To: Design
Subject: UV disinfection robot, kick-off

A firm that rents cleaning equipment to hospitals wants a self-driving UV-C room disinfection robot. Its units travel by van, change users weekly, get bumped and pushed by hand, and are sprayed and wiped with disinfectant. It will take 300 a year.

Needs:
- 100 mJ/cm² at 254 nm, 2 m from the robot's axis, in 15 minutes.
- 2.3 hours at 260 W from a 37 V supply; recharged overnight.
- 1 m/s on level floors, 5 degree ramps, 5 mm door thresholds.
- It turns on the spot in a 600 mm gap. At most 1,650 mm high and 65 kg.
- An emergency stop to IEC 60947-5-5 puts out the lamps and halts the robot within 0.5 m on level floor.
- The lamps also go out when anyone comes within 4 m.
- It bears a 200 N blow on the stop button and a 100 N pull where a hand steers it.
- The outside lasts 7,500 lamp hours and sheds spray and run-off.
- Depot staff change a lamp or the battery in 15 minutes with hand tools.

It must fit what the depots already have:
- germicidal tubes, T8, 30 W, G13 caps, 895 mm between cap faces;
- 10.1 inch touchscreen computers with VESA 75 threads;
- docks giving 42 V and 3 A through sprung pins, 103 and 126 mm above the floor, 20 N on each level, with an infrared beacon at 158 mm.

Build cost should stay under 5,000 dollars, and tooling under 80,000 dollars in all.

We are a mid-sized builder of service machines with our own machine shop, plastics room, electronics bench and assembly hall. Our suppliers cover castings, extrusions, sheet work, mouldings, rubber, composites, springs, printing, wiring, plating and paint.

## Design

**How many lamps, and where**

I start with the light. A 30 W germicidal tube gives about 11 W at 254 nm. Half of it goes inward, and a polished reflector returns perhaps 70% of that, so 85% gets out. Six tubes give 56 W, and at 2 m that is 56 / (π² × 2²) = 1.4 W/m², or about 125 mJ/cm² in 15 minutes. Four tubes would give 84, which is too little. Eight would draw 8 × 30 / 0.9 = 267 W in their ballasts alone, over the whole allowance. Ballasts drive the tubes in pairs, so it is six.

Two tiers of 895 mm tubes already exceed 1,650 mm, so the tubes stand in one ring above the base. They sit at radius 146, 54 degrees apart, which leaves 90 degrees free at the front. A spine goes there for the screen, its cables and the hand grips. The price is shade ahead of the robot, so it has to make a half turn midway through a treatment.

**Turning in 600 mm**

Drive wheels 150 mm behind the centre of a 500 mm body would sweep a circle of 800. With both wheels on the centre line, a round body sweeps only its own 500, and the lower corners of the screen, which stand out in front, about 535. I place them 380 apart, with four 60 mm twin-wheel casters around them.

Rigid drive wheels would hang in the air when a caster pair stands on a threshold, so each wheel gets a trailing arm. Its pivot lies 135 ahead of the axle and 103 above the floor. The spring (2.5 wire, 18 coils, 34 mm compressed) gives 56 N. Over levers of 183 and 135 that is 76 N at the wheel, and with the motor's own weight about 104 N. Driving forward adds to the load: N = 104 + 0.76 F, so at a friction of 0.6 the pair pushes about 230 N, and about 178 N with the wheels 10 mm down at the end of their travel. In reverse the same geometry takes load away and leaves 86 N.

I reckon with 57 kg. A 5 degree ramp takes 49 N, rolling 11 N and a gentle start 17 N. That is 77 N, or 2.7 N m a wheel. For a 5 mm threshold the front casters, trailing, carry about 220 N at rest and need at most 0.66 of it, so 145 N, or 5.1 N m a wheel. A direct-drive hub motor with 3 N m rated and 8 N m peak covers both without gearbox or belt, and turns at 136 rpm for 1 m/s. For a hard landing I take three times half the robot's weight, 840 N. The axle is weakest where it enters the clamp, 26.5 mm from the wheel's middle: 16 mm with a flat and an 8 mm bore, which gives about 72 MPa. The arms are milled from 6061. Bushes, clips and dowels are bought standard parts, and the pivot pins are turned from stainless steel.

**A stack of plates**

The frame is five laser-cut plates on posts. The base plate (6 mm) and the chassis plate (4 mm) are steel, which keeps weight low. The ballast tray, lamp plate and top plate are 5052 aluminium; in steel they would add about 11 kg and break the 65 kg limit. Six flat-bar posts, four slot posts and six risers join the lower plates, and all of them are plain stock with tapped ends.

Between lamp plate and top plate stands one extruded 6063 column, 937 long. It carries the reflectors, hides the upper lamp leads and has its own screw ports. A 100 N pull at the grips, 884 above the floor, puts about 40 N m into its foot, which is little for a closed section 100 mm across. A folded channel in the spine carries the liner, the light board and two bars that take the grips' load. Three bosses under the lid lead a blow on the stop button into the top plate close to the column's wall, at under 1 MPa each, even if it lands on the button's rim.

**Covers that the lamps would eat**

About 40 mm from a tube's axis the spine liner gets 11 W / (2π × 0.040 × 0.87 m) = 50 W/m², or 5.0 mW/cm². In 7,500 hours that is 135 kJ/cm², and I take bare ABS as spoilt at about 1. Aluminium skins would resist, but the liner curves both ways and would need press tools. I keep ABS and seal every cover near the tubes in 30 µm of opaque primer and 50 µm of fluoropolymer paint. There is no metal flake in it, since the presence radars look out through the cap.

The tooling limit settles the process. An injection mould for a front shell over 1.1 m tall would take most of the 80,000 dollars. So front shell, deck, tray, liner, lid and skirt are thermoformed, which asks for draft and generous radii. The cylindrical halves and the cap band are cut flat and bent hot. Small parts that come in several per robot (seats, side covers, clips, lugs, blocks, sonar bezels, grips) and the screen housing are moulded with walls of about 2.5. Three intricate ones, needed once per robot, are printed in PA12. Most formed covers get about 1.2 of room to their neighbours, and foam seals close the deck's rim, the lower lamp holders, the spine's foot and the lidar.

**Seeing, stopping and air**

The lidar looks out through a slot from 270 to 295 above the floor. Posts and cables cross that slot inside an island in its blind rear quarter. A depth camera, three ultrasonic sensors and seven drop sensors complete the view. The drop sensors allow 0.5 m/s; above that the depth camera must see floor ahead.

Either contact of the stop button cuts drives and lamps, and relays short the motor phases. At first the wheels slide, at the 86 N that braking leaves them, down to about 0.47 m/s. That takes 0.26 m, and the shorted motors need another 0.15 m. Four radar sensors, each covering 120 degrees out to 6 m, switch four transistors in series in the lamps' control circuit, so a dead sensor or a pulled plug also puts the lamps out.

A fan draws air through a washable screen at the rear of the slot, over the ballasts, down onto the computer and out through the belly pan. Motor leads leave through the hollow axles with slack for the springs. Two wide cable ways take the trunk up through the island. Feeds and returns of the stop circuit run in separate cables.

**Building and mending**

Assembly goes upward: arms and casters on the base plate, battery guard and electronics, chassis plate (which presses the springs), slot, ballasts, then the tower, which is joined aside. Clips and blocks are fixed to the frame first, and the frame is then the jig for gluing them to their covers. The tubes go in last.

For the battery, two side covers are prised out, four screws free the rear drum, two more the keeper, and the pack slides out by its handle. Lidar and camera come down together on one bracket.

**Check**

- Dose: about 125 mJ/cm² averaged round the robot, less in the spine's shade; to be tested with the half turn. Tubes that have lost a fifth give just 100, so their hours must be limited.
- Energy: 37 V × 20 Ah × 0.8 / 260 W = 2.3 h with a fifth of the charge left, met with a new pack; how far it may age has to be worked out. Charging takes 20 / 3 = about 7 h, met.
- Speed: 1 m/s, met while the depth camera sees floor.
- Ramp: met going forward. In reverse, with the wheels fully down, about 59 N of push faces a need of 60, so ramps are climbed forward.
- Threshold: met forward, 178 N or more against 145. Missed in reverse, so the navigation turns the robot first and crosses forward.
- Size: the body is 500 across, the screen's corners sweep about 535 in a turn, and the height is 1,488; met.
- Mass: the pieces add up to about 56.6 kg, and the specification carries 57. That is under 65, but the wider base and the brakes come on top; to be weighed.
- Stop: about 0.4 m on a level floor at a friction of 0.6; a wet floor lengthens it, so to be tested. At half that friction the same sum gives about 0.6 m and the need is missed, so stronger springs must press the wheels down; their force, and what it takes from the casters, has to be worked out. There is no holding brake, so on a 5 degree ramp the robot creeps at about 0.2 m/s, and it must be parked on the level. Each hub motor needs a spring-applied brake, freed by hand for pushing; it adds cost and weight. The stop switch must be specified to IEC 60947-5-5, which it isn't yet.
- Presence: 6 m sensors all round; to be tested.
- Hand loads: the pull is met for strength (100 N × 50 mm / 45 mm³ = 111 MPa if one grip bar takes it all, and 5052 yields at about 190), missed for tipping. The blow also bends the 3 mm lid between switch and bosses; that stress is still to be calculated. With a caster blocked, about 72 N at the grips tips the robot, so it is pushed over thresholds at the drum. The casters must stand far enough out for the full 100 N, on a base that still turns in 600. The drop sensors must move out with them, to see an edge as early as now, and it must be checked that the drive wheels still reach the floor at the foot of a ramp.
- Cover life: to be tested on coated coupons.
- Spray: deck and slot floor are sealed, but the speaker's slits and the shells' 1 mm seams are open, and need a membrane and foam strips. No IP rating claimed; to be tested.
- Service times: to be tested.
- Van: not shown; it needs lashing points and a shake test.
- Tubes, screen and dock: their sizes are met (894.6 between cap faces, VESA 75, strips at 103 and 126, receiver at 158). But the dock's pins push with 40 N, and rolling resists with 11, so a switched-off robot needs the brakes to stay docked.
- Build cost and tooling: not costed. Formed and hot-bent covers, gearless motors and plain-stock posts serve it.

The model that follows doesn't have the wider base with its casters and drop sensors, the brakes, the stronger springs, the shells' added seals, the lashing points or a stop switch specified to IEC 60947-5-5 yet. I hold back its release for them.

design.py (build123d, millimetres) builds the pieces and their assembly, and ends with product, the parts list, where each made piece names the folder of its shop programs. Its other words: bodies: what moves as one, the first standing still; joins: how the copies of a body hold; joints: a tree, each at 0 in the pose drawn; holds_by: the pair that keeps a setting, or hand, or load; stops: copies that meet at the end of a range; rolls: how it runs on the floor; springs: their two ends; cables: drawn only; order: each copy with the way it comes from, and how far; show: about six seconds of the product at work; along: threaded on before the wire is fixed; yearly: how many are made in a year; spec: the ratings, loads, sizes and flows of such a product; drives: what moves each axis. Part 1 of 4:

FILE: design.py
"""UV-C room disinfection robot: a round differential-drive chassis, six tubes round a fluted reflector, a spine with the screen.

The screen faces -y, the robot's left is +x. An azimuth counts from the front toward the left.
"""

import functools
import math
from bisect import bisect

from build123d import *


ON_BASE = (Align.CENTER, Align.CENTER, Align.MIN)
UNDER = (Align.CENTER, Align.CENTER, Align.MAX)
CLEAR = {3: 3.4, 4: 4.5, 5: 5.5, 6: 6.6}
PITCH = {3: 0.5, 4: 0.7, 5: 0.8, 6: 1}
PILOT = {2.2: 1.7, 2.9: 2.3, 4.2: 3.3}
GLUE, SEAM_GAP, COVER_GAP = 0.1, 1, 1.2  # the last is the room round a formed cover, for its scatter and for warmth
MOULD_WALL, DRAFT = 2.5, 0.6
MOULD_FILLET, ROOT_FILLET = MOULD_WALL / 2, 1  # inside corners of mouldings: between walls, and at ribs, bosses and flanges


def both(*spots):
    """Each spot on the left and on the right."""
    return [(side * x, y) for x, y in spots for side in (1, -1)]


def four(x, y, centre=(0, 0)):
    """The corners of a rectangle: front left, front right, rear left, rear right."""
    return [(centre[0] + a, centre[1] + b) for a, b in both((x, -y), (x, y))]


def polar(azimuth, r):
    return (r * math.sin(math.radians(azimuth)), -r * math.cos(math.radians(azimuth)))


def spot_of(place):
    return tuple(place.position)[:2]


def facing(azimuth, r=0, z=0):
    """An upright plane that looks outward at that azimuth; its y points up."""
    return Plane((*polar(azimuth, r), z), x_dir=(*polar(azimuth + 90, 1), 0), z_dir=(*polar(azimuth, 1), 0))


# ---- Heights of the outside
BODY_R = 250
SHEET = 3
INSIDE_R = BODY_R - SHEET
GLUED_R = INSIDE_R - GLUE
BELLY_Z, SKIRT_TOP = 46, 110
SLOT_Z, SEAM_Z, RIM_Z, DECK_Z = 270, 320, 468, 489
TRAY_Z, BAND_Z, LID_Z = 1408, 1415, 1458

# Walls of the thermoformed covers
SKIRT_WALL = 2.9
SLOT_WALL = 2.8
ROOF_WALL = 2.5
DECK_WALL, DECK_TOP = 2.6, DECK_Z + 2.3
LINER_WALL = 2.8
TRAY_WALL = 2.8
LID_WALL = 3
SHIELD_WALL = 1.7

# The ABS round the tubes is sealed in a UV-C barrier coat, rated for 254 nm, on both faces and every cut edge that the light reaches: two-pack FEVE fluoropolymer paint
# over a polyurethane primer for ABS. Both are opaque with rutile and black oxide, have no metal flake to blind the radar, and cure at 60 C.
# Lands for glue and seals, screw seats, close holes and the cap's seams are masked, 1 short of the edge of what covers them
UV_PRIMER_UM, UV_PAINT_UM = 30, 50

# Seals of closed-cell silicone foam against spray and run-off, at their free sizes
SEAL_T, SEAL_SQUEEZED, SEAL_GRIP, SEAL_LAP = 3, 2, 1, 6
STRIP_SEAL_T, RIM_SEAL_W, SLOT_SEAL_W = 2, 6, 3

# ---- Lower drum
DRUM_HEM = [(0, 105), (40, 102), (80, 95), (135, 83), (185, 75), (255, 68)]  # distance from the axle, height
VEE = [(0, 231), (20, 234), (42, 245), (68, 259), (100, SLOT_Z)]  # half width, height of the camera's notch
VEE_TIP = 90
LENSES = [(-26, 12, 16), (0, 9, 16), (18, 8, 15), (32, 6, 14)]  # place across, diameter at the lens and at the skin; they clear a field of 87 by 58 degrees
BEZEL_PLAY, BEZEL_SCREWS, BEZEL_BOSS, BEZEL_NOTCH = 0.2, 104, 8, 80  # the notch opens the top of the camera's pocket
SONAR_AZIMUTHS, SONAR_Z, SONAR_WINDOW = (0, 40, -40), 204, (54, 26)
SONAR_PITCH, SONAR_SCREWS, SONAR_BACK = 26, 56, 237
COVER_AZIMUTHS, COVER_Z, COVER_WINDOW = (59, -59, 121, -121), 177, (28, 148)
SEAT_R, SEAT_WELL, SEAT_DEPTH, SEAT_SCREW_ZS, SEAT_HOLE = 247.5, (26.8, 104), 10, (-40, 40), 8  # behind each side cover
HOOK_ZS, HOOK_W, HOOK_T, HOOK_BARB, HOOK_TIP, HOOK_DRAFT = (-22, 22), 8, 1.6, 0.8, 3.5, 4
CONTACT_ZS, CONTACT_W, CONTACT_H, CONTACT_T = (103, 126), 84, 15, 0.8
CONTACT_BEND, CONTACT_LEG, CONTACT_SCREW_Y = 1.5, 20, 232
DOCK_EYE_Z, DOCK_EYE_D = 158, 8
SKIRT_NOTCH = (180, 78)  # width, floor; the battery slides out over it

# ---- Upper drum, spine and cap
CAP_SIDE, CAP_FRONT, CAP_REAR, CAP_CORNER = 212, 181, 215, 125
CAP_DRAFT = 3  # on the flat sides of the front shell
# Sections of the front skin: height, half width, distance to the front, corner radius
SKIN = [(265, BODY_R, BODY_R, BODY_R), (RIM_Z, BODY_R, BODY_R, BODY_R), (550, 246, 246, 245), (650, 241, 240, 237),
        (830, 232, 233, 222), (1030, 219, 227, 202), (1160, 213, 225, 186), (1280, CAP_SIDE, 224, 172),
        (1340, CAP_SIDE, 215, 160), (1400, CAP_SIDE, 198, 142), (LID_Z, CAP_SIDE, CAP_FRONT, CAP_CORNER), (1490, CAP_SIDE, 172, 116)]
# The side opening, seen square from TRIM_AZIMUTH: place across, height
TRIM_AZIMUTH = 55
OPENING = [(-43, RIM_Z), (-67, 471), (-88, 481), (-103, 504), (-111, 545), (-115, 650), (-113, 830), (-111, 1030), (-108, 1160),
           (-99, 1237), (-80, 1297), (-46, 1352), (-6, 1388), (32, 1407), (80, BAND_Z)]
SPEAKER_Z, SLIT_W = 382, 5
SLITS = [(SPEAKER_Z - 19, 57), (SPEAKER_Z, 76), (SPEAKER_Z + 19, 57)]
SHIELD = [(0, 1045), (34, 1053), (60, 1081), (72, 1125), (79, 1180), (92, 1245), (114, 1317)]  # half width, height
STRIP_Z, STRIP_SIZE, STRIP_T, STRIP_Y = 1208, (10, 112), 5, -227
# The grey back of the spine: height, half width at its back
LINER = [(470, 112), (495, 108), (545, 96), (650, 89), (760, 88), (1060, 88), (1160, 92), (1237, 103), (1297, 123), (1345, 149), (1368, 155), (1430, 155)]
LINER_BACK, LINER_DRAFT, LINER_CORNER = -143, 10, 10
LINER_Z = (DECK_TOP + SEAL_SQUEEZED, TRAY_Z - TRAY_WALL - COVER_GAP)
GRIP_Z, GRIP_SIZE, GRIP_Y, GRIP_DEPTH = 884, (20, 166), -186, 12
GRIP_FLOOR, GRIP_FLANGE, GRIP_SCREWS, GRIP_BAR, GRIP_BAR_SCREWS = 2, 1.5, [(0, -60), (0, 60)], (30, 3), (-32, 32)
SCREEN_SIZE, SCREEN_TILT, SCREEN_AT = (260, 163), 15.5, (0, -213, 1399.5)
GLASS_SIZE, LCD_SIZE, SCREEN_BOX = (254, 157, 1.5), (229, 145, 7.5), (120, 90, 24)  # 10.1 inch panel; depths from the face
DISPLAY_SIZE = (217, 136, 0.4)
SCREEN_EDGE = 1
SCREEN_ROOM = 2.2  # round the box, at the mouth of its well
VESA, SCREEN_BOX_AT, SCREEN_THREAD = 75, (0, 6), 8  # VESA MIS-D 75, M4, in the box behind the panel
SCREEN_SCREWS, SCREEN_BACK = four(VESA / 2, VESA / 2, SCREEN_BOX_AT), SCREEN_BOX[2] + MOULD_WALL
SCREEN_PORTS, SCREEN_PORT_DEPTH = [((-59, -6), (22, 42)), ((0, 39), (46, 16))], 16  # middle and size of the ways for its plugs
SCREEN_LUGS, STRAP_W, STRAP_T, STRAP_END = both((VESA / 2, -142)), 16, 2, 7
SCREEN_WINDOW = (198, 106, 1398.5)  # width, height, middle
SCREEN_PLANE = Plane(SCREEN_AT, x_dir=(1, 0, 0), z_dir=(0, -math.cos(math.radians(SCREEN_TILT)), math.sin(math.radians(SCREEN_TILT))))
RAMP_RISE, RAMP_START, RAMP_SHOULDER = 15, -95, (100, 142)
STOP_HOLE, STOP_HEAD_D, STOP_TRAVEL = 22.3, 60, 4  # IEC 60947-5-1 22 mm mounting hole
REAR_EYE_Z, REAR_EYE_D, REAR_LED_X, REAR_LED_D = 1436, 16.2, 30, 5.1

# ---- Tubes and reflector
TUBE_D, TUBE_L, PIN_PITCH = 25.7, 894.6, 12.7  # IEC 60081 T8 30 W with G13 caps
TUBE_R, TUBE_STEP = 146, 54
TUBE_AZIMUTHS = [180 + TUBE_STEP * (k - 2.5) for k in range(6)]
HOLDER_D, HOLDER_H, HOLDER_FLANGE, HOLDER_SCREWS = 22, 28.7, 3, 34
REFLECTOR_R, REFLECTOR_T, REFLECTOR_FLAT, REFLECTOR_ROLL, REFLECTOR_TURN = 115, 0.8, 12, 30, 42
REFLECTOR_SIDE, REFLECTOR_BEND, REFLECTOR_LAND = 18, 1.5, 18.7
REFLECTOR_EDGE = 0.2  # its cut edges are broken, for the hand that wipes it or changes a tube
REFLECTOR_Z = (DECK_TOP + 0.4, TRAY_Z - TRAY_WALL - 0.4)
SPACER_ZS, CLIP_T = (600, 945, 1300), 0.6

# ---- Frame
PLATE_T, THICK_T = 4, 6
BASE_Z, BASE_R = 76, 240
CHASSIS_Z, CHASSIS_R = 248, 238
BALLAST_Z, BALLAST_R = 306, 243
LAMP_Z, LAMP_R = 475, 228
TOP_Z, TOP_INSET = 1418, 7
BASE_TOP, LAMP_TOP = BASE_Z + THICK_T, LAMP_Z + THICK_T
CHASSIS_TOP, BALLAST_TOP, TOP_TOP = (z + PLATE_T for z in (CHASSIS_Z, BALLAST_Z, TOP_Z))
SLOT_POST_D, RISER_D, POST_THREAD, POST_DRILLED = 18, 16, 15, 19
POST_BAR, POST_FACE, POST_ENDS = (30, 12), 232, both((8, 0))
# A post stands behind each side cover. The two middle posts, the slot posts and the four inner risers stand nearly in line, and take the tower's moment to the base
POST_PLACES = [*[Rot(0, 0, a) * Pos(0, POST_BAR[1] / 2 - POST_FACE) for a in COVER_AZIMUTHS], *[Pos(x, y) * Rot(0, 0, 90) for x, y in both((115, -50))]]
POST_SCREWS = [spot_of(place * Pos(*end)) for place in POST_PLACES for end in POST_ENDS]
SLOT_POSTS, RISERS = both((85, -20), (110, 120)), both((145, -145), (70, -36), (92, 100))
SHELL_CLIP_ZS, CLIP_H, CLIP_CATCH = (345, 440), 12, 0.8
SHELL_LUG_AZIMUTHS, SHELL_LUG_R, DRIVER_WAY = (105, -105, 155, -155), 228, 10
SHELL_LUGS = [polar(a, SHELL_LUG_R) for a in SHELL_LUG_AZIMUTHS]
COLUMN_FLAT, COLUMN_WALL, COLUMN_RIB, COLUMN_PORT_R, COLUMN_BOSS = 50, 2.5, (10, 5), 48, 11
COLUMN_PORTS = [polar(a, COLUMN_PORT_R) for a in (22.5, -22.5, 126, -126)]
COLUMN_WAY, COLUMN_HOLE = 63.5, 124
FRAME_W, FRAME_T, FRAME_DEPTH, FRAME_Y, FRAME_BEND = 100, 3, 25, -172, 3
FRAME_SCREWS = both((25, -156))
CLINCH_HOLE = 5.4
LINER_SCREW_ZS = (620, 900, 1090)
BOSS_D, BOSS_PILOT, SPIGOT_HOLE, SPIGOT_L = 16, 14, 5, 2.5
ISLAND = [(45, -100), (175, 35), (175, 105), (100, 178)]  # lies in the lidar's blind quarter
BAY = [(60, 178), (44, 24)]  # the island opens to the rear, and the fan draws its air there
ISLAND_CORNER, BAY_MOUTH = 30, 15
ISLAND_Z, SLOT_FLOOR = CHASSIS_TOP + 40, SLOT_Z - 3
SLOT_SCREWS = both((150, 78), (86, 154))
SKIRT_SCREWS, DECK_SCREWS = four(140, 76) + four(30, 190), both((70, -55), (60, 65), (92, -163))
TRAY_SCREWS, LID_BOSSES = both((175, -85), (110, 170)), both((165, -65), (160, 120))
STOP_BOSSES = [polar(a, 46) for a in (72, -72, 180)]  # they lead a blow on the stop button into the column
BLOCK_REACH, LUG_T = 16, 3
BLOCKS = [*[(side * (90 - CAP_DRAFT), CAP_SIDE * math.cos(math.radians(CAP_DRAFT)), side * -14) for side in (1, -1)],
          (90, CAP_SIDE, 55), (-90, CAP_SIDE, -55), (180, CAP_REAR, 72), (180, CAP_REAR, -72)]
BLOCK_PLACES = [Rot(0, 0, a) * Pos(across, SHEET + GLUE - r, TOP_TOP) for a, r, across in BLOCKS]
BLOCK_SCREWS = [spot_of(place * Pos(0, BLOCK_REACH)) for place in BLOCK_PLACES]
WIDE_HOLE, MOTOR_HOLE, SMALL_HOLE = 28, 25, 20  # each passes the plugs of its leads
TRUNK_WAYS, SPINE_WAYS, MOTOR_WAYS, DROP_WAYS = both((35, -40)), both((64, -160)), both((52, -101)), both((22, -98))
SWITCH_WAY = (122, 60)
MOTOR_LEAD_D = 6

# ---- Running gear
WHEEL_R, WHEEL_W, WHEEL_X = 70, 46, 190  # 5.5 inch hub motor
AXLE_D, AXLE_FLAT = 16, 6
CARRIER_X, CARRIER_W, CARRIER_H, CARRIER_LUG, CLAMP_GAP = 151, 25, 22, 52, 0.5
CAP_SCREWS, AXLE_CAP_T = four(6.5, 14), 10
PIVOT_Y, PIVOT_Z, PIN_D, PIN_L = -135, 103, 10, 47
PIN_HEAD, PIN_LAND, PIN_LEAD, PIN_PRESS, PIN_PLAY = (14, 3), 7, 0.8, 0.03, 0.02
E_CLIP_BORE, E_CLIP_D, E_CLIP_T, E_CLIP_GROOVE = 8, 16, 1, 1.1  # DIN 6799
BUSH_D, BUSH_L, BUSH_FLANGE, END_PLAY = 12, 12, (18, 1), 0.2  # ISO 3547 flanged bush
PIVOT_BLOCK, PIVOT_WEB, PIVOT_CORNER = (43, 40, 30), (-29, -15), 5  # the web's faces, from the pin
PIVOT_SCREWS, PIVOT_DOWELS, DOWEL_D, DOWEL_L, DOWEL_SEAT = both((12, -22)), both((17.5, 5)), 4, 12, 7
DOWEL_SLOT = (DOWEL_D + 0.6, DOWEL_D + 0.03)  # for the second dowel, in line with the first; it takes up 0.3 either way in their distance
GUIDE_Y, GUIDE_D, GUIDE_TOP_D, GUIDE_HOLE = 48, 12, 20, 15.5
TAIL_STROKE, BUFFER_T = 14, 3
TAIL_Z, CARRIER_TOP = BASE_TOP + BUFFER_T + TAIL_STROKE, PIVOT_Z + CARRIER_H / 2
SHOULDER_Z = CARRIER_TOP + TAIL_STROKE + BUFFER_T
SWING = round(math.degrees(math.atan(TAIL_STROKE / (GUIDE_Y + GUIDE_TOP_D / 2 - PIVOT_Y))), 2)  # the wheel moves 10 up and down
# At rest each wheel presses 104 N, and the body stays on its casters to 10 degrees. The pivot lies ahead of the wheel and above the floor,
# so three quarters of the wheel's push add to its load: on a friction of 0.6 the pair pushes 228 N, and a 6.4 sill takes 130 N
SPRING_D, SPRING_WIRE, SPRING_COILS, SPRING_FREE = 26, 2.5, 18, 168
GUIDES, PIVOTS = both((CARRIER_X, GUIDE_Y)), both((CARRIER_X, PIVOT_Y))
PIVOT_SCREW_SPOTS, DOWEL_SPOTS = ([(x + a, y + b) for x, y in PIVOTS for a, b in spots] for spots in (PIVOT_SCREWS, PIVOT_DOWELS))
CASTERS, CASTER_R, CASTER_W, CASTER_TRAIL, CASTER_HOLES, CASTER_SWEEP = four(106, 144), 30, 46, 20, 18, 56
CASTER_SCREWS = [spot for centre in CASTERS for spot in four(CASTER_HOLES, CASTER_HOLES, centre)]

# ---- Electrics
BATTERY_SIZE, BATTERY_Y, BATTERY_GAP = (165, 205, 82), 17, 2
HANDLE_W, HANDLE_REACH, HANDLE_BAR, HANDLE_Z = 100, 45, 10, 62
PAD_SIZE, PAD_SQUEEZED = (100, 10, 24), 6.7
GUARD_T, GUARD_BEND, GUARD_INSIDE, GUARD_FOOT, GUARD_TAB = 2, 2, (170, BATTERY_SIZE[1]), 22, (120, 22)
SHELF_Z = BASE_TOP + BATTERY_SIZE[2] + BATTERY_GAP + GUARD_T
KEEPER_Y, KEEPER_SIZE, KEEPER_SLOT = BATTERY_Y + BATTERY_SIZE[1] / 2 + PAD_SQUEEZED, (100, 32, 32), 9
KEEPER_SCREWS = both((32, 146))
GUARD_FEET = [(-80, -40), (62, 102)]
GUARD_SCREWS = both(*[(100, (a + b) / 2) for a, b in GUARD_FEET])
DRIVER_SIZE, DRIVER_Y, COMPUTER_SIZE, COMPUTER_Y = (126, 92, 31), -32, (126, 88, 42), 69
UNIT_EARS = (70, 30)
DRIVER_SCREWS, COMPUTER_SCREWS = four(*UNIT_EARS, (0, DRIVER_Y)), four(*UNIT_EARS, (0, COMPUTER_Y))
BOARD_SIZE, BOARD_T, BOARD_Y, BOARD_Z = (236, 100), 1.6, -157, BASE_TOP + 10
BOARD_HOLES = [(x, y) for x in (-94, 0, 94) for y in (-44, 44)] + both((112, -15))
BOARD_SCREWS = [(x, BOARD_Y + y) for x, y in BOARD_HOLES]
PLUGS = {"charge": (-72, 43), "battery": (-22, 43), "drives": (36, 43), "lamps": (78, 43),
         "computer": (-112, 33), "head": (-112, 20), "fan": (-112, 8), "strip": (-112, -4), **{f"presence {k}": (112, 39 - 14 * k) for k in range(4)},
         "brake right": (-93, -29), "release right": (-106, -29), "brake left": (93, -29), "release left": (106, -29),
         "sonar right": (-82, -44), **{f"drop {k}": (9.5 * k - 69, -44) for k in range(7)},
         "sonar ahead": (13, -44), "dock": (25, -44), "enable": (37, -44), "stop": (58, -44), "sonar left": (80, -44), "released": (106, -44)}
LIGHT_BOARD, LIGHT_HOLES, LIGHT_SPACER, LIGHT_PLUG = (30, 160), (-72, 72), 40, (0, -60)
LIDAR_AT, LIDAR_D, LIDAR_H = (0, -152), 76, 39
LIDAR_SCREWS = four(22, 22, LIDAR_AT)
CAMERA_SIZE, CAMERA_Y, CAMERA_Z, CAMERA_SCREWS = (90, 25, 25), -231.5, 254, 45
CAMERA_BACK, LIDAR_BRACKET, LIDAR_BRACKET_T, LIDAR_BRACKET_SCREWS = CAMERA_Y + CAMERA_SIZE[1] / 2, (120, 18, 108), 2, four(45, 30, LIDAR_AT)
FUSE_AT = (150, 105)
FUSE_SCREWS = [(FUSE_AT[0] + d, FUSE_AT[1]) for d in (-26, 26)]
SWITCH_AZIMUTH, SWITCH_Z, SWITCH_R, SWITCH_WINDOW = 124, 435, 239.5, 28
RELEASE_Z, RELEASE_BODY = 393, (30, 30, 52)
SWITCH_BRACKET, SWITCH_FOOT_HOLES = (44, 34, 102), both((14, 24))
SWITCH_PLACE = Plane((*polar(SWITCH_AZIMUTH, SWITCH_R), LAMP_Z), x_dir=facing(SWITCH_AZIMUTH).x_dir, z_dir=-facing(SWITCH_AZIMUTH).z_dir).location
SWITCH_SCREWS = [spot_of(SWITCH_PLACE * Pos(x, 0, depth)) for x, depth in SWITCH_FOOT_HOLES]
# The drop sensors look outward, at a ring of floor of radius 275: an edge is seen 135 before the front casters, and before any wheel from every side.
# That stops the robot from 0.5 m/s; it goes faster only while the depth camera sees floor ahead, and backward at 0.2 m/s
DROP_AZIMUTHS, DROP_R, DROP_CANT, DROP_EARS, DROP_WINDOW, DROP_SOCKET = (20, -20, 59, -59, 121, -121, 180), 206, 50, both((11, 0)), (18, 222), 3
DROPS = [Rot(0, 0, a) * Pos(0, -DROP_R, BASE_Z) for a in DROP_AZIMUTHS]
DROP_SCREWS = [spot_of(place * Pos(*ear)) for place in DROPS for ear in DROP_EARS]
# Air comes in by the slot, through the dust screen to the fan, passes the ballasts, goes down through the island onto the computer, and leaves by the belly pan
FAN_AT, FAN_HOLES, FAN_H, AIR_WAY, FAN_SEAL = (0, 70), 71.5, 25, 76, (96, 12)  # 80 mm fan
AIR_RETURNS, AIR_RETURN_D = both((82, 24)), 44
FILTER_SIZE, DRAWER_YS, DRAWER_PLAY, DRAWER_WALL = (100, 20, 10), (135, 161), 0.5, 2
TONGUE_W, TONGUE_END, TONGUE_LIP, CATCH_AT, CATCH_D, CATCH_H = 24, 238, 10, (0, 195), 10, 1.3
FAN_SCREWS = four(FAN_HOLES / 2, FAN_HOLES / 2, FAN_AT)
BALLAST_AZIMUTHS, BALLAST_AT, BALLAST_SIZE, BALLAST_EARS = (90, 180, 270), 172, (170, 45, 32), 93
BALLAST_SCREWS = [tuple(facing(a, BALLAST_AT).from_local_coords((d, 0, 0)))[:2] for a in BALLAST_AZIMUTHS for d in (-BALLAST_EARS, BALLAST_EARS)]
BRACKET_Y, BRACKET_SIZE, BRACKET_T = -232, (80, 36, 114), 3
BRACKET_SCREWS, SPEAKER_HOLES, SPEAKER_D = both((28, -208)), 26.5, 58
# The presence sensors look out through the cap's four plastic corners, away from the tubes and out of their light
PRESENCE_SIZE, PRESENCE_EARS = (44, 18, 28), both((27, 0))
PRESENCE = [Pos(x, y, TOP_TOP) * Rot(0, 0, a) for (x, y), a in zip(both((152, -130), (156, 159)), (45, -45, 135, -135))]
PRESENCE_SCREWS = [spot_of(place * Pos(*ear)) for place in PRESENCE for ear in PRESENCE_EARS]
HOLDERS = [polar(a, TUBE_R) for a in TUBE_AZIMUTHS]
HOLDER_HOLES = [tuple(facing(a, TUBE_R).from_local_coords((d * HOLDER_SCREWS / 2, 0, 0)))[:2] for a in TUBE_AZIMUTHS for d in (-1, 1)]
TUBE_Z = (LAMP_Z + TOP_TOP - TUBE_L) / 2

# Tapped holes of the flat plates, by thread size
BASE_TAPS = {4: [*GUARD_SCREWS, *KEEPER_SCREWS, *BOARD_SCREWS, *SKIRT_SCREWS, *FUSE_SCREWS], 3: DROP_SCREWS}
CHASSIS_TAPS = {4: [*SLOT_SCREWS, *LIDAR_BRACKET_SCREWS]}
BALLAST_TAPS = {4: [*BALLAST_SCREWS, *FAN_SCREWS, *BRACKET_SCREWS]}
LAMP_TAPS = {4: [*DECK_SCREWS, *SWITCH_SCREWS], 3: HOLDER_HOLES}
TOP_TAPS = {4: [*TRAY_SCREWS, *BLOCK_SCREWS, *SCREEN_LUGS, *PRESENCE_SCREWS], 3: HOLDER_HOLES}


# ================================================================ Shapes that several pieces share

def faired(rows, at):
    """The row at that height, on curves that pass through all rows and never overshoot them."""
    rates = [[(v - u) / (b[0] - a[0]) for u, v in zip(a[1:], b[1:])] for a, b in zip(rows, rows[1:])]
    slopes = [rates[0], *([2 * p * q / (p + q) if p * q > 0 else 0 for p, q in zip(a, b)] for a, b in zip(rates, rates[1:])), rates[-1]]
    k = min(max(bisect([row[0] for row in rows], at) - 1, 0), len(rows) - 2)
    h = rows[k + 1][0] - rows[k][0]
    t = (at - rows[k][0]) / h
    return [(1 + 2 * t) * (1 - t) ** 2 * a + t * (1 - t) ** 2 * h * p + t * t * (3 - 2 * t) * b + t * t * (t - 1) * h * q
            for a, b, p, q in zip(rows[k][1:], rows[k + 1][1:], slopes[k], slopes[k + 1])]


def steps(start, end, count):
    return [start + (end - start) * k / count for k in range(count + 1)]


def skin_point(z, inset, share):
    """A point on the left half of the front skin; share runs from 0 at the front to 1 at the side seam."""
    side, front, corner = faired(SKIN, z)
    draft = math.radians(CAP_DRAFT) * min((front - corner) / 12, 1)
    flat = side - front * math.tan(draft) - corner * math.tan(math.pi / 4 - draft / 2)
    s = share * (flat + front + (math.pi / 2 - 1) * corner) - flat
    turn = min(max(s / corner, 0), math.pi / 2 - draft)
    beyond = s - corner * turn
    return (flat + (corner - inset) * math.sin(turn) + beyond * math.cos(turn), corner - front - (corner - inset) * math.cos(turn) + beyond * math.sin(turn))


@functools.cache
def skin(inset=0):
    """The front half of the body as one solid, from the upper drum through the spine to the cap."""
    with BuildPart() as part:
        for z in steps(SKIN[0][0], SKIN[-1][0], 35):
            left = [skin_point(z, inset, k / 16) for k in range(18)]
            points = [(-x, y) for x, y in left[:0:-1]] + left
            with BuildSketch(Plane.XY.offset(z)):
                with BuildLine():
                    add(Edge.make_spline([Vector(p) for p in points], parameters=list(range(len(points)))))
                    Line(points[-1], points[0])
                make_face()
        loft()
    return part.part


def cap_outline(inset=0):
    with BuildSketch() as sketch:
        side, front, rear = CAP_SIDE - inset, CAP_FRONT - inset, CAP_REAR - inset
        left = [(side - front * math.tan(math.radians(CAP_DRAFT)), -front), (side, 0), (side, rear)]
        Polygon(*left, *[(-x, y) for x, y in left[::-1]], align=None)
        fillet(vertices().filter_by(lambda v: abs(v.Y) > 1), CAP_CORNER - inset)
    return sketch.sketch


def inward(points, wall):
    """An open line moved to its left by wall."""
    normals = [(Vector(b) - Vector(a)).normalized().rotate(Axis.Z, 90) for a, b in zip(points, points[1:])]
    pairs = zip([normals[0], *normals], [*normals, normals[-1]])
    return [Vector(p) + (m + n) * (wall / (1 + m.dot(n))) for p, (m, n) in zip(points, pairs)]


def pan(profile, radii, wall):
    """A round solid whose outline runs anticlockwise through profile (r, z), less a wall."""
    points = inward(profile, wall)
    with BuildPart() as part:
        with BuildSketch(Plane.XZ):
            with BuildLine():
                FilletPolyline(*points, radius=[r - wall for r in radii])
                Polyline(points[-1], (0, points[-1].Y if points[-1].X > 1 else points[0].Y), points[0])
            make_face()
        revolve(axis=Axis.Z)
    return part.part


def ring(outer, inner, z0, z1):
    with BuildPart() as part:
        with BuildSketch(Plane.XY.offset(z0)):
            Circle(outer)
            if inner:
                Circle(inner, mode=Mode.SUBTRACT)
        extrude(amount=z1 - z0)
    return part.part


def block(x0, x1, y0, y1, z0, z1):
    return Solid.make_box(x1 - x0, y1 - y0, z1 - z0, Plane((x0, y0, z0)))


def discs(*groups):
    """Round holes as one sketch; each group is (diameter, spots)."""
    with BuildSketch() as sketch:
        for d, spots in groups:
            with Locations(*spots):
                Circle(d / 2)
    return sketch.sketch


def bent_strip(start, legs, t):
    """The section of a strip that is symmetric about y. Its right half sets out along +x from (0, start), with the metal on its left.
    A leg is a length, or (angle, inside radius), turning left if positive."""
    rows = []
    for face in (0, t):
        at, way, edges = Vector(0, start + face), Vector(1, 0), []
        for leg in legs:
            if isinstance(leg, tuple):
                angle, r = leg
                centre = at + way.rotate(Axis.Z, 90) * (r + t - face if angle > 0 else -r - face)
                edges.append([centre + (at - centre).rotate(Axis.Z, angle * share) for share in (0, 0.5, 1)])
                way = way.rotate(Axis.Z, angle)
            else:
                edges.append([at, at + way * leg])
            at = edges[-1][-1]
        rows.append(edges)
    with BuildSketch() as sketch:
        with BuildLine():
            for points in [*rows[0], *rows[1], [rows[0][0][0], rows[1][0][0]], [rows[0][-1][-1], rows[1][-1][-1]]]:
                ThreePointArc(*points) if len(points) == 3 else Line(*points)
        make_face()
        mirror(about=Plane.YZ)
    return sketch.sketch


def obround(size, at=(0, 0), grow=0):
    """A slot of that width and height, lying or standing."""
    with BuildSketch() as sketch:
        with Locations(at):
            SlotOverall(max(size) + 2 * grow, min(size) + 2 * grow, rotation=0 if size[0] > size[1] else 90)
    return sketch.sketch


def prism(plane, outline, depth, taper=0):
    with BuildPart() as part:
        with BuildSketch(plane):
            add(outline)
        extrude(amount=depth, taper=taper)
    return part.part


# ================================================================ Covers of the chassis

def skirt_body(wall):
    bottom = BELLY_Z - SKIRT_WALL
    return pan([(0, bottom), (239.5, bottom), (244, 66), (INSIDE_R - COVER_GAP, SKIRT_TOP + 6)], (8, 40), wall)


def wheel_way(inner, neck, half, outer):
    """The opening for a drive wheel and its axle clamp, on both sides."""
    tyre = WHEEL_X - WHEEL_W / 2 - 6
    with BuildSketch() as sketch:
        Polygon((inner, -neck), (tyre, -neck), (tyre, -half), (outer, -half), (outer, half), (tyre, half), (tyre, neck), (inner, neck), align=None)
        fillet(sketch.vertices(), 5)
        mirror(about=Plane.YZ)
    return sketch.sketch


def skirt_holes():
    """Openings of the belly pan"""
    with BuildSketch() as sketch:
        add(wheel_way(130, 31, 74, 218))
        add(discs((2 * CASTER_SWEEP, CASTERS), (CLEAR[4], SKIRT_SCREWS), (DROP_WINDOW[0], [polar(a, DROP_WINDOW[1]) for a in DROP_AZIMUTHS])))
        with Locations((0, FAN_AT[1])), GridLocations(0, 15, 1, 5):
            SlotOverall(70, 7)
    return sketch.sketch


def make_skirt():
    with BuildPart() as part:
        add(skirt_body(0))
        split(bisect_by=Plane.XY.offset(SKIRT_TOP), keep=Keep.BOTTOM)
        add(skirt_body(SKIRT_WALL), mode=Mode.SUBTRACT)
        add(prism(Plane.XY.offset(BELLY_Z - 5), skirt_holes(), 10), mode=Mode.SUBTRACT)
        add(block(-SKIRT_NOTCH[0] / 2, SKIRT_NOTCH[0] / 2, 200, BODY_R, SKIRT_NOTCH[1], SKIRT_TOP), mode=Mode.SUBTRACT)
    return part.part


def vee(drop=0):
    """The notch of the depth camera, moved down by drop."""
    points = [(-x, z - drop) for x, z in VEE[:0:-1]] + [(x, z - drop) for x, z in VEE]
    with BuildSketch() as sketch:
        with BuildLine():
            Spline(*points)
            Polyline(points[-1], (points[-1][0], SLOT_Z + 5), (points[0][0], SLOT_Z + 5), points[0])
        make_face()
    return sketch.sketch


def drum_half(side):
    """Half of the lower drum, front (-1) or rear (1). Its hem rises over the drive wheels."""
    hem = [(-y, z) for y, z in DRUM_HEM[:0:-1]] + DRUM_HEM
    with BuildPart() as part:
        add(ring(BODY_R, INSIDE_R, BELLY_Z, SLOT_Z))
        split(bisect_by=Plane.XZ if side < 0 else Plane.XZ.offset(-SEAM_GAP), keep=Keep.TOP if side < 0 else Keep.BOTTOM)
        with BuildSketch(Plane.YZ):
            with BuildLine():
                Spline(*hem)
                Polyline(hem[-1], (hem[-1][0], 0), (hem[0][0], 0), hem[0])
            make_face()
        extrude(amount=BODY_R + 5, both=True, mode=Mode.SUBTRACT)
        for azimuth in COVER_AZIMUTHS[:2] if side < 0 else COVER_AZIMUTHS[2:]:
            add(prism(facing(azimuth, 230, COVER_Z), obround(COVER_WINDOW), 30), mode=Mode.SUBTRACT)
    return part.part


def make_front_drum():
    with BuildPart() as part:
        add(drum_half(-1))
        add(prism(facing(0, 200), vee(), 60), mode=Mode.SUBTRACT)
        for azimuth in SONAR_AZIMUTHS:
            add(prism(facing(azimuth, 230, SONAR_Z), obround(SONAR_WINDOW), 30), mode=Mode.SUBTRACT)
    return part.part


def make_rear_drum():
    with BuildPart() as part:
        add(drum_half(1))
        with BuildSketch(facing(180, 230)):
            with Locations(*[(0, z) for z in CONTACT_ZS]):
                Rectangle(CONTACT_W + 1.6, CONTACT_H + 1)
            with Locations((0, DOCK_EYE_Z)):
                Circle(DOCK_EYE_D / 2 + 0.4)
        extrude(amount=30, mode=Mode.SUBTRACT)
    return part.part


def window_flange(outline):
    """What is glued on behind a window of the drum."""
    return prism(facing(0, INSIDE_R), outline, -10, DRAFT) & ring(GLUED_R, GLUED_R - MOULD_WALL, -100, 100)


def seat_well():
    """The hollow of a cover's seat, with a window through its floor for each hook and a wide hole for each screw."""
    width, length = SEAT_WELL
    with BuildSketch() as well:
        RectangleRounded(width, length, 2)
    with BuildPart() as part:
        add(prism(facing(0, SEAT_R), well.sketch, -SEAT_DEPTH, 1))
        with BuildSketch(facing(0, SEAT_R - SEAT_DEPTH)):
            Rectangle(2 * width, 2 * length)
            with Locations(*both(*[(width / 2, z) for z in HOOK_ZS])):
                Rectangle(8, HOOK_W + 0.2, mode=Mode.SUBTRACT)
        extrude(amount=MOULD_WALL, mode=Mode.SUBTRACT)
        add(prism(facing(0, SEAT_R), discs((SEAT_HOLE, [(0, z) for z in SEAT_SCREW_ZS])), POST_FACE - SEAT_R, DRAFT))
    return part.part


def make_cover_seat():
    """Glued behind a side window, which locates its two lands. Its bosses are screwed to a post, through holes that let the drum find its place."""
    (width, length), lowest, back, floor = SEAT_WELL, SKIRT_TOP + 3 - COVER_Z, INSIDE_R - 2, SEAT_R - SEAT_DEPTH
    with BuildSketch() as flange:
        add(obround(COVER_WINDOW, grow=6))
        with Locations((0, lowest)):
            Rectangle(100, 200, align=(Align.CENTER, Align.MIN), mode=Mode.INTERSECT)
    with BuildSketch() as lands:
        add(obround(COVER_WINDOW, grow=-0.2))
        with Locations((0, lowest + 1)):
            Rectangle(100, 200, align=(Align.CENTER, Align.MIN), mode=Mode.INTERSECT)
        Rectangle(100, length + 2, mode=Mode.SUBTRACT)
    with BuildSketch() as outside:
        RectangleRounded(width + 2 * MOULD_WALL, length + 2 * MOULD_WALL, 2 + MOULD_WALL)
    with BuildPart() as part:
        add(window_flange(flange.sketch))
        add(prism(facing(0, back), lands.sketch, SEAT_R - back, 2))
        add(prism(facing(0, back), outside.sketch, floor - back, 1))
        add(prism(facing(0, floor), discs((SEAT_HOLE + 2 * MOULD_WALL, [(0, z) for z in SEAT_SCREW_ZS])), POST_FACE - floor, 1))
        add(seat_well(), mode=Mode.SUBTRACT)
    return part.part


def hook_bands(width):
    """The side cover's hooks lie in these, which taper with their draft; the mould's halves shut on each other along these flanks."""
    with BuildSketch() as sketch:
        with Locations(*[(0, z) for z in HOOK_ZS]):
            Rectangle(width, HOOK_W)
    return prism(facing(0, SEAT_R), sketch.sketch, -SEAT_DEPTH - HOOK_TIP, HOOK_DRAFT)


def make_side_cover():
    """Hides the drum's screws. Four hooks snap under the walls of its seat; their sloping backs let it be prised out."""
    edge, shoulder = COVER_WINDOW[0] / 2 - 1, SEAT_DEPTH - SEAT_R
    with BuildPart() as part:
        with BuildSketch():  # hooks
            Polygon((edge - HOOK_T, -SEAT_R), (edge, -SEAT_R), (edge + 0.1, shoulder), (edge + HOOK_BARB, shoulder + HOOK_BARB - 0.1),
                    (edge - 0.4, shoulder + HOOK_TIP), (edge - HOOK_T + 0.3, shoulder + HOOK_TIP), align=None)
            mirror(about=Plane.YZ)
        extrude(amount=COVER_WINDOW[1] / 2, both=True)
        add(hook_bands(2 * COVER_WINDOW[0]), mode=Mode.INTERSECT)
        add(prism(facing(0, SEAT_R), obround(COVER_WINDOW, grow=-1), 4, 2) & ring(BODY_R, 0, -100, 100))
    return part.part


def make_sonar_bezel():
    bosses = both((SONAR_SCREWS / 2, 0))
    with BuildPart() as part:
        add(window_flange(obround(SONAR_WINDOW, grow=6)))
        add(prism(facing(0, INSIDE_R - 7), obround(SONAR_WINDOW, grow=-3), 10, 2), mode=Mode.SUBTRACT)
        add(prism(facing(0, INSIDE_R - 2), obround(SONAR_WINDOW, grow=-0.4), 6, 2) & ring(BODY_R, GLUED_R, -100, 100))
        add(prism(facing(0, BODY_R), discs((16.6, both((SONAR_PITCH / 2, 0)))), -6, 1), mode=Mode.SUBTRACT)
        add(prism(facing(0, SONAR_BACK + 7), discs((5.5, bosses)), -7, 1))
        add(prism(facing(0, SONAR_BACK), discs((PILOT[2.2], bosses)), 6.5), mode=Mode.SUBTRACT)
    return part.part


def make_camera_bezel():
    """The dark V under the slot. Its pocket fits the depth camera and its bosses are screwed to the camera's bracket; the drum floats round it."""
    (width, depth, height), lap = CAMERA_SIZE, INSIDE_R - COVER_GAP
    floor, bosses = depth + BEZEL_PLAY - CAMERA_BACK, both((BEZEL_SCREWS / 2, CAMERA_Z))
    with BuildPart() as part:
        add(prism(facing(0, 200), vee(-COVER_GAP), 60) & ring(BODY_R, lap, 0, SLOT_Z))
        Box(2 * VEE_TIP, 2 * BODY_R + 10, SLOT_Z + 5, align=ON_BASE, mode=Mode.INTERSECT)  # blunt tips
        add(prism(facing(0, 200), vee(6), 60) & ring(lap, lap - MOULD_WALL, 0, SLOT_Z))
        add(ring(INSIDE_R, 0, SLOT_FLOOR - 0.5, SLOT_Z), mode=Mode.SUBTRACT)
        add(prism(facing(0, -CAMERA_BACK), discs((BEZEL_BOSS, bosses)), depth) & ring(lap - 1, 0, 0, SLOT_Z))  # bosses and pocket
        add(prism(facing(0, -CAMERA_BACK), discs((PILOT[2.9], bosses)), 10), mode=Mode.SUBTRACT)
        add(prism(facing(0, floor, CAMERA_Z), obround((width, height), grow=BEZEL_PLAY), -depth, -3), mode=Mode.SUBTRACT)
        add(block(-BEZEL_NOTCH / 2, BEZEL_NOTCH / 2, -floor, CAMERA_BACK, CAMERA_Z, SLOT_Z) & ring(INSIDE_R, 0, 0, SLOT_Z), mode=Mode.SUBTRACT)
        for x, throat, mouth in LENSES:
            with Locations(facing(0, floor, CAMERA_Z)), Locations((x, 0)):
                Cone(throat / 2, mouth / 2, BODY_R - floor + 0.1, align=ON_BASE, mode=Mode.SUBTRACT)
    return part.part


def contact_legs():
    inside, land = BODY_R - CONTACT_T, 2
    half = math.degrees(math.asin((CONTACT_W / 2 - CONTACT_T - CONTACT_BEND - land) / (inside - CONTACT_BEND)))
    return [(half, inside), land, (90 - half, CONTACT_BEND), CONTACT_LEG]


def make_contact():
    """A charging strip that follows the drum; its legs reach inside."""
    with BuildPart() as part:
        with BuildSketch():
            add(bent_strip(-BODY_R, contact_legs(), CONTACT_T))
        extrude(amount=CONTACT_H / 2, both=True)
        with Locations(Plane.YZ), Locations((-CONTACT_SCREW_Y, 0)):
            Cylinder(CLEAR[3] / 2, 2 * CONTACT_W, mode=Mode.SUBTRACT)
    return part.part


def make_contact_holder():
    half, back = CONTACT_W / 2 - CONTACT_T, -CONTACT_SCREW_Y + 7
    with BuildPart() as part:
        add(ring(GLUED_R, INSIDE_R - 3, CONTACT_ZS[0] - CONTACT_H, DOCK_EYE_Z + 12) & block(-half, half, -BODY_R, 0, 0, SLOT_Z))
        for z in CONTACT_ZS:
            with BuildSketch(Plane.XY.offset(z)) as bar:
                Circle(BODY_R - CONTACT_T - 0.2)
                with Locations((0, back - 20)):
                    Rectangle(2 * half, 40, mode=Mode.INTERSECT)
                fillet(bar.vertices().sort_by(Axis.Y)[:2], CONTACT_BEND + 0.5)
            extrude(amount=CONTACT_H / 2, both=True)
            add(block(-half + 12, half - 12, -INSIDE_R + 5, back, z - 5, z + 5), mode=Mode.SUBTRACT)
            with Locations(Plane.YZ), Locations((-CONTACT_SCREW_Y, z)):
                Cylinder(PILOT[2.9] / 2, 2 * CONTACT_W, mode=Mode.SUBTRACT)
        add(prism(facing(0, 238, DOCK_EYE_Z), discs((14, [(0, 0)])), 7))
        add(prism(facing(0, 238, DOCK_EYE_Z), discs((DOCK_EYE_D + 0.2, [(0, 0)])), 15), mode=Mode.SUBTRACT)
    return part.part


def slot_holes(*more):
    """Ways through the slot's liner and roof"""
    return discs((SLOT_POST_D + 3, SLOT_POSTS), (CLEAR[4], SLOT_SCREWS), (WIDE_HOLE, TRUNK_WAYS), (SMALL_HOLE, [SWITCH_WAY]), (AIR_RETURN_D, AIR_RETURNS), *more)


def slot_liner_body(wall):
    floor, top = SLOT_FLOOR + SLOT_WALL - wall, ISLAND_Z + SLOT_WALL - wall
    left = ISLAND + BAY
    with BuildPart() as part:
        with BuildSketch(Plane.XY.offset(SLOT_FLOOR)) as plan:
            Polygon(*left, *[(-x, y) for x, y in left[::-1]], align=None)
            fillet(plan.vertices().filter_by(lambda v: math.dist((abs(v.X), v.Y), BAY[0]) > 1), ISLAND_CORNER)
            fillet(plan.vertices().filter_by(lambda v: math.dist((abs(v.X), v.Y), BAY[0]) < 1), BAY_MOUTH)
            offset(amount=SLOT_WALL - wall)
        extrude(amount=top - SLOT_FLOOR, taper=5)
        fillet(part.edges().group_by(Axis.Z)[-1], 4 + SLOT_WALL - wall)
        add(block(-BODY_R - 10, BODY_R + 10, -BODY_R - 10, BODY_R + 10, SLOT_Z - 6, floor))
        fillet(part.faces().filter_by(Plane.XY).sort_by(Axis.Z)[1].inner_wires()[0].edges(), 4 + wall)
    return part.part


def make_slot_liner():
    """The dark floor of the lidar's slot, with the island that hides posts and cables."""
    with BuildPart() as part:
        add(slot_liner_body(0))
        add(ring(INSIDE_R - COVER_GAP, 0, SLOT_Z - 5, SEAM_Z), mode=Mode.INTERSECT)
        add(slot_liner_body(SLOT_WALL), mode=Mode.SUBTRACT)
        add(prism(Plane.XY.offset(SLOT_Z - 5), slot_holes((LIDAR_D + 3, [LIDAR_AT]), (DRIVER_WAY, SHELL_LUGS)), 40), mode=Mode.SUBTRACT)
    return part.part


ROOF_Z = ISLAND_Z + SLOT_WALL


def slot_roof_body(wall):
    return pan([(0, ROOF_Z), (BODY_R - 1.4, ROOF_Z), (BODY_R + 0.3, SEAM_Z + 5)], (5.6,), wall)


def roof_holes():
    return slot_holes((DRIVER_WAY, SHELL_LUGS), (AIR_WAY, [FAN_AT]), (CATCH_D, [CATCH_AT]))


def make_slot_roof():
    """The white ring over the slot."""
    with BuildPart() as part:
        add(slot_roof_body(0))
        split(bisect_by=Plane.XY.offset(SEAM_Z - 1.5), keep=Keep.BOTTOM)
        add(slot_roof_body(ROOF_WALL), mode=Mode.SUBTRACT)
        add(prism(Plane.XY.offset(ROOF_Z - 1), roof_holes(), 10), mode=Mode.SUBTRACT)
    return part.part


DRAWER_ZS = (SLOT_FLOOR + SLOT_WALL, ROOF_Z - DRAWER_PLAY)
FILTER_PLANE = facing(180, DRAWER_YS[1] - FILTER_SIZE[2], sum(DRAWER_ZS) / 2)

def make_filter_drawer():
    """Holds the dust screen in the island's bay. A finger in the slot presses its tongue down, out of the roof's hole, and draws it out rearward."""
    (mouth, rear), (throat, front) = BAY
    (floor, top), (width, height, _) = DRAWER_ZS, FILTER_SIZE
    left = [(throat + (mouth - throat) * (y - front) / (rear - front) - SLOT_WALL - DRAWER_PLAY / 2, y) for y in DRAWER_YS]
    r, rise = CATCH_D / 2 - DRAWER_PLAY, DRAWER_PLAY + CATCH_H
    with BuildPart() as catch:
        Cylinder(r, rise, align=ON_BASE)
        split(bisect_by=Plane((0, r / 2, rise), z_dir=(0, -CATCH_H, 1.5 * r)), keep=Keep.BOTTOM)
    with BuildPart() as part:
        with BuildSketch(Plane.XY.offset(floor)):
            Polygon(*left, *[(-x, y) for x, y in left[::-1]], align=None)
        extrude(amount=top - floor)
        draft(part.faces().filter_by(lambda f: abs(f.normal_at().X) > 0.5), Plane.XY.offset(floor), -5)
        fillet(part.edges().group_by(Axis.Z)[0].filter_by(Axis.X, reverse=True), 5)
        with BuildSketch(FILTER_PLANE):
            RectangleRounded(width, height, 3)
        extrude(amount=height, both=True, mode=Mode.SUBTRACT)
        with BuildSketch(FILTER_PLANE), GridLocations(width / 5, 0, 4, 1):
            Rectangle(DRAWER_WALL, height)
        extrude(amount=DRAWER_YS[0] - FILTER_PLANE.origin.Y)
        add(block(-TONGUE_W / 2, TONGUE_W / 2, DRAWER_YS[1], TONGUE_END, top - DRAWER_WALL, top))
        add(block(-TONGUE_W / 2, TONGUE_W / 2, TONGUE_END - DRAWER_WALL, TONGUE_END, top - TONGUE_LIP, top))
        with Locations((CATCH_AT[0], CATCH_AT[1] + DRAWER_PLAY, top)):
            add(catch.part)
    return part.part


def make_dust_screen():
    """Washable open-cell filter foam, 30 pores an inch, cut 1 larger than its pocket."""
    width, height, t = FILTER_SIZE
    with BuildPart() as part:
        with BuildSketch():
            RectangleRounded(width + 1, height + 1, 3.5)
        extrude(amount=t)
    return part.part


# ================================================================ Covers of the tower

def side_opening():
    with BuildSketch() as sketch:
        with BuildLine():
            Spline(*OPENING, tangents=((-1, 0), (1, 0)), tangent_scalars=(1, 1))
            Polyline(OPENING[-1], (170, BAND_Z), (170, RIM_Z), OPENING[0])
        make_face()
    return sketch.sketch


def front_windows():
    with BuildSketch() as sketch:
        for z, length in SLITS:
            add(obround((length, SLIT_W), (0, z)))
        add(obround(STRIP_SIZE, (0, STRIP_Z), 0.5))
        with Locations((0, SCREEN_WINDOW[2])):
            RectangleRounded(*SCREEN_WINDOW[:2], 6)
    return sketch.sketch


def make_front_shell():
    """The white front: half of the upper drum, the spine, and the arch into the cap."""
    opening = prism(facing(TRIM_AZIMUTH, 120), side_opening(), 160)
    with BuildPart() as part:
        add(skin())
        add(block(-300, 300, -300, 0, SEAM_Z, LID_Z), mode=Mode.INTERSECT)
        add(skin(SHEET), mode=Mode.SUBTRACT)
        add([opening, opening.mirror(Plane.YZ)], mode=Mode.SUBTRACT)
        add(prism(facing(0, 150), front_windows(), 120), mode=Mode.SUBTRACT)
    return part.part


def make_rear_shell():
    with BuildPart() as part:
        add(ring(BODY_R, INSIDE_R, SEAM_Z, RIM_Z))
        add(block(-300, 300, SEAM_GAP, 300, 0, LID_Z), mode=Mode.INTERSECT)
        add(prism(facing(SWITCH_AZIMUTH, 230), discs((SWITCH_WINDOW, [(0, SWITCH_Z), (0, RELEASE_Z)])), 30), mode=Mode.SUBTRACT)  # for main switch and brake release
    return part.part


def pad_outline(azimuth, width):
    """The plan of a pad that is glued inside the upper drum."""
    with BuildSketch() as sketch:
        Circle(GLUED_R)
        Circle(GLUED_R - MOULD_WALL, mode=Mode.SUBTRACT)
        with Locations(Rot(0, 0, azimuth) * Pos(0, -GLUED_R)):
            Rectangle(width, 20, mode=Mode.INTERSECT)
    return sketch.sketch


def make_shell_lug():
    """Glued inside the rear shell, and screwed to the ballast tray from the battery's bay."""
    height, reach, foot = 24, GLUED_R - 1.5 - SHELL_LUG_R, SEAM_Z - BALLAST_TOP
    with BuildPart() as rib:
        with BuildSketch(), Locations((0, -SHELL_LUG_R)):
            Rectangle(2, reach, align=(Align.CENTER, Align.MAX))
        extrude(amount=height, taper=DRAFT)
        split(bisect_by=Plane((0, -SHELL_LUG_R, MOULD_WALL + 1), z_dir=(0, 1, 1)), keep=Keep.BOTTOM)
    with BuildPart() as arm:
        with BuildSketch(), Locations((0, -SHELL_LUG_R)):
            Rectangle(14, reach, align=(Align.CENTER, Align.MAX))
            Circle(7)
        extrude(amount=MOULD_WALL, taper=DRAFT)
    bodies = [rib.part, arm.part, prism(Plane.XY, pad_outline(0, 30), height, DRAFT), prism(Plane.XY, discs((9, [(0, -SHELL_LUG_R)])), -foot, DRAFT)]
    with BuildPart() as part:
        add(bodies)
        fillet(new_edges(*bodies, combined=part.part), ROOT_FILLET)
        fillet(part.faces().filter_by(Plane.XY).sort_by(Axis.Z)[1].inner_wires()[0].edges(), ROOT_FILLET)
        add(prism(Plane.XY.offset(-foot), discs((PILOT[4.2] + 0.1, [(0, -SHELL_LUG_R)])), foot + 0.5, DRAFT), mode=Mode.SUBTRACT)
    return part.part


def make_shell_clip():
    """Glued inside the front shell, which hangs from the top plate."""
    x, y = RISERS[0]
    bore, mouth = RISER_D / 2, RISER_D / 2 - CLIP_CATCH
    with BuildPart() as part:
        with BuildSketch():
            with Locations((x, y)):
                Circle(bore + MOULD_WALL)
                with Locations((0, -40)):
                    Rectangle(3, 62)
                Polygon((-mouth - 2, 2), (mouth + 2, 2), (mouth + 4.5, 10), (-mouth - 4.5, 10), align=None)
                Circle(bore, mode=Mode.SUBTRACT)
                Polygon((-mouth, 0), (mouth, 0), (mouth, 5), (mouth + 2.5, 12), (-mouth - 2.5, 12), (-mouth, 5), align=None, mode=Mode.SUBTRACT)
            Circle(INSIDE_R - 1, mode=Mode.INTERSECT)
            fillet(vertices().filter_by(lambda v: abs(v.X - x) < 2 and v.Y > y - 15), 3)
        extrude(amount=CLIP_H / 2, both=True, taper=DRAFT)
        with BuildSketch():
            add(pad_outline(math.degrees(math.asin(x / GLUED_R)), 44))
        extrude(amount=CLIP_H, both=True, taper=DRAFT)
    return part.part


def shield_outline():
    points = [(-x, z) for x, z in SHIELD[:0:-1]] + SHIELD
    with BuildSketch() as sketch:
        with BuildLine():
            Spline(*points)
            Line(points[-1], points[0])
        make_face()
        add(obround(STRIP_SIZE, (0, STRIP_Z), 2 * GLUE), mode=Mode.SUBTRACT)
    return sketch.sketch


def make_shield():
    with BuildPart() as part:
        add(prism(facing(0, 150), shield_outline(), 120))
        add(skin(-GLUE - SHIELD_WALL), mode=Mode.INTERSECT)
        add(skin(-GLUE), mode=Mode.SUBTRACT)
    return part.part


def make_light_guide():
    with BuildPart() as part:
        with BuildSketch():
            add(obround(STRIP_SIZE))
        extrude(amount=STRIP_T)
    return part.part


def liner_side(z, wall, y):
    """Half the width of the spine's back at that height and depth, less a wall."""
    slope = (faired(LINER, z + 1)[0] - faired(LINER, z - 1)[0]) / 2
    draft = math.radians(LINER_DRAFT)
    return faired(LINER, z)[0] + (LINER_BACK - y) * math.tan(draft) - wall * math.hypot(1 / math.cos(draft), slope)


@functools.cache
def liner_body(wall):
    with BuildPart() as part:
        for z in steps(LINER[0][0], LINER[-1][0], 40):
            with BuildSketch(Plane.XY.offset(z)) as section:
                left = [(liner_side(z, wall, y), y) for y in (-224, LINER_BACK - wall)]
                Polygon(*left, *[(-x, y) for x, y in left[::-1]], align=None)
                fillet(section.vertices().group_by(Axis.Y)[-1], LINER_CORNER - wall)
        loft()
    return part.part


def liner_edge():
    """What is trimmed from the liner's left side, seen square to that side: all that would touch the front shell."""
    along, points = Vector(polar(180 + LINER_DRAFT, 1)), []
    for z in steps(LINER_Z[0] - 5, LINER_Z[1] + 5, 46):
        shell = [Vector(skin_point(z, SHEET + 1, share)) for share in steps(0.1, 0.8, 280)]
        points.append((min(shell, key=lambda p: abs(p.X - liner_side(z, 0, p.Y))).dot(along), z))
    with BuildSketch() as sketch:
        with BuildLine():
            Spline(*points)
            Polyline(points[-1], (-280, points[-1][1]), (-280, points[0][1]), points[0])
        make_face()
    return sketch.sketch


LINER_PLANE = facing(90 + LINER_DRAFT)
GRIP_AT = LINER_PLANE.to_local_coords(Vector(liner_side(GRIP_Z, 0, GRIP_Y), GRIP_Y, GRIP_Z))


def liner_holes():
    """They locate its bosses"""
    return discs((SPIGOT_HOLE, [(0, z) for z in LINER_SCREW_ZS]))


def make_spine_liner():
    with BuildSketch() as cuts:
        add(liner_edge())
        add(obround(GRIP_SIZE, (GRIP_AT.X, GRIP_AT.Y)))
    trim = prism(LINER_PLANE.offset(20), cuts.sketch, 160)
    with BuildPart() as part:
        add(liner_body(0))
        add(block(-300, 300, -222, 0, *LINER_Z), mode=Mode.INTERSECT)
        add(liner_body(LINER_WALL), mode=Mode.SUBTRACT)
        add([trim, trim.mirror(Plane.YZ)], mode=Mode.SUBTRACT)
        add(prism(facing(0, -LINER_BACK - 1), liner_holes(), 6), mode=Mode.SUBTRACT)
    return part.part


def make_grip():
    """A finger pocket in the side of the spine, glued in from behind; two screws in its floor take the hand's force to the frame."""
    seat = Plane.XY.offset(-LINER_WALL - GLUE)
    with BuildPart() as part:
        add(prism(seat, obround(GRIP_SIZE, grow=-0.4), LINER_WALL + GLUE, 2))
        add(prism(seat, obround(GRIP_SIZE, grow=4), -GRIP_FLANGE, DRAFT))
        add(prism(seat, obround(GRIP_SIZE, grow=-0.4), LINER_WALL + GLUE - GRIP_DEPTH - GRIP_FLOOR, 2))
        fillet(part.edges().group_by(Axis.Z)[0], 5)
        fillet(part.faces().filter_by(Plane.XY).sort_by(Axis.Z)[1].inner_wires()[0].edges(), ROOT_FILLET)  # behind the flange
        add(prism(Plane.XY, obround(GRIP_SIZE, grow=-2.3), -GRIP_DEPTH, 2), mode=Mode.SUBTRACT)
        fillet(part.faces().filter_by(Plane.XY).sort_by(Axis.Z)[1].edges(), 3)
        add(prism(Plane.XY.offset(-GRIP_DEPTH), discs((CLEAR[4], GRIP_SCREWS)), -GRIP_FLOOR), mode=Mode.SUBTRACT)
    return part.part


GRIP_BACK = LINER_PLANE.from_local_coords(GRIP_AT - Vector(0, 0, GRIP_DEPTH + GRIP_FLOOR))
GRIP_BAR_TURN = 90 - LINER_DRAFT
GRIP_BAR_RISE = (FRAME_Y - GRIP_BACK.Y) / math.sin(math.radians(GRIP_BAR_TURN))
GRIP_BAR_SETBACK = 2 * GRIP_BAR[1] * math.tan(math.radians(GRIP_BAR_TURN / 2))
GRIP_BAR_END = 8  # beyond the nut
GRIP_BAR_LEGS = [GRIP_BACK.X - GRIP_BAR_RISE * math.cos(math.radians(GRIP_BAR_TURN)) - GRIP_BAR_SETBACK, (GRIP_BAR_TURN, GRIP_BAR[1]), GRIP_BAR_RISE - GRIP_BAR_SETBACK + GRIP_BAR_END]


def make_grip_bar():
    """Lies across the spine frame."""
    width, t = GRIP_BAR
    nut = prism(Plane((GRIP_BACK.X, FRAME_Y - GRIP_BACK.Y, 0), z_dir=facing(GRIP_BAR_TURN).z_dir), discs((CLINCH_HOLE, [(0, 0)])), -t)
    with BuildPart() as part:
        with BuildSketch():
            add(bent_strip(0, GRIP_BAR_LEGS, t))
        extrude(amount=width / 2, both=True)
        add([nut, nut.mirror(Plane.YZ)], mode=Mode.SUBTRACT)
        add(prism(Plane.XZ, discs((CLEAR[4], [(x, 0) for x in GRIP_BAR_SCREWS])), -t), mode=Mode.SUBTRACT)
    return part.part


def deck_body(wall):
    top = DECK_Z + wall if wall else DECK_TOP
    return pan([(INSIDE_R - COVER_GAP + 0.3, RIM_Z - RIM_SEAL_W - 4), (INSIDE_R - COVER_GAP - 0.3, RIM_Z + 2), (231, top), (0, top)], (6, 8), wall)


def tower_holes(*more):
    """What passes through both the deck and the cap tray."""
    return discs((HOLDER_D + 2, HOLDERS), (COLUMN_HOLE, [(0, 0)]), *more)


def deck_holes():
    with BuildSketch() as sketch:
        add(tower_holes((CLEAR[4], DECK_SCREWS)))
        with Locations((0, -163)):  # inside the spine
            RectangleRounded(160, 34, 5)
    return sketch.sketch


def make_deck():
    with BuildPart() as part:
        add(deck_body(0))
        split(bisect_by=Plane.XY.offset(RIM_Z - RIM_SEAL_W), keep=Keep.TOP)
        add(deck_body(DECK_WALL), mode=Mode.SUBTRACT)
        add(prism(Plane.XY.offset(DECK_Z - 2), deck_holes(), 10), mode=Mode.SUBTRACT)
    return part.part


TRAY_FRONT = LINER_BACK - 3


def cap_tray_body(wall):
    with BuildPart() as part:
        with BuildSketch(Plane.XY.offset(TOP_Z + 4)):
            add(cap_outline(SHEET + wall))
        extrude(amount=TRAY_Z - TRAY_WALL + wall - TOP_Z - 4, taper=5)
        fillet(part.edges().group_by(Axis.Z)[0], 5.6 - wall)
    return part.part


def cap_tray_holes():
    return tower_holes((CLEAR[4], TRAY_SCREWS), (11, LID_BOSSES))


def make_cap_tray():
    with BuildPart() as part:
        add(cap_tray_body(0))
        add(block(-300, 300, TRAY_FRONT, 300, 0, TOP_Z - 0.5), mode=Mode.INTERSECT)
        add(cap_tray_body(TRAY_WALL), mode=Mode.SUBTRACT)
        add(prism(Plane.XY.offset(TRAY_Z - 5), cap_tray_holes(), 10), mode=Mode.SUBTRACT)
    return part.part


BAND_LEGS = [CAP_SIDE - CAP_CORNER, (90, CAP_CORNER - SHEET), CAP_REAR - CAP_CORNER - 0.2]
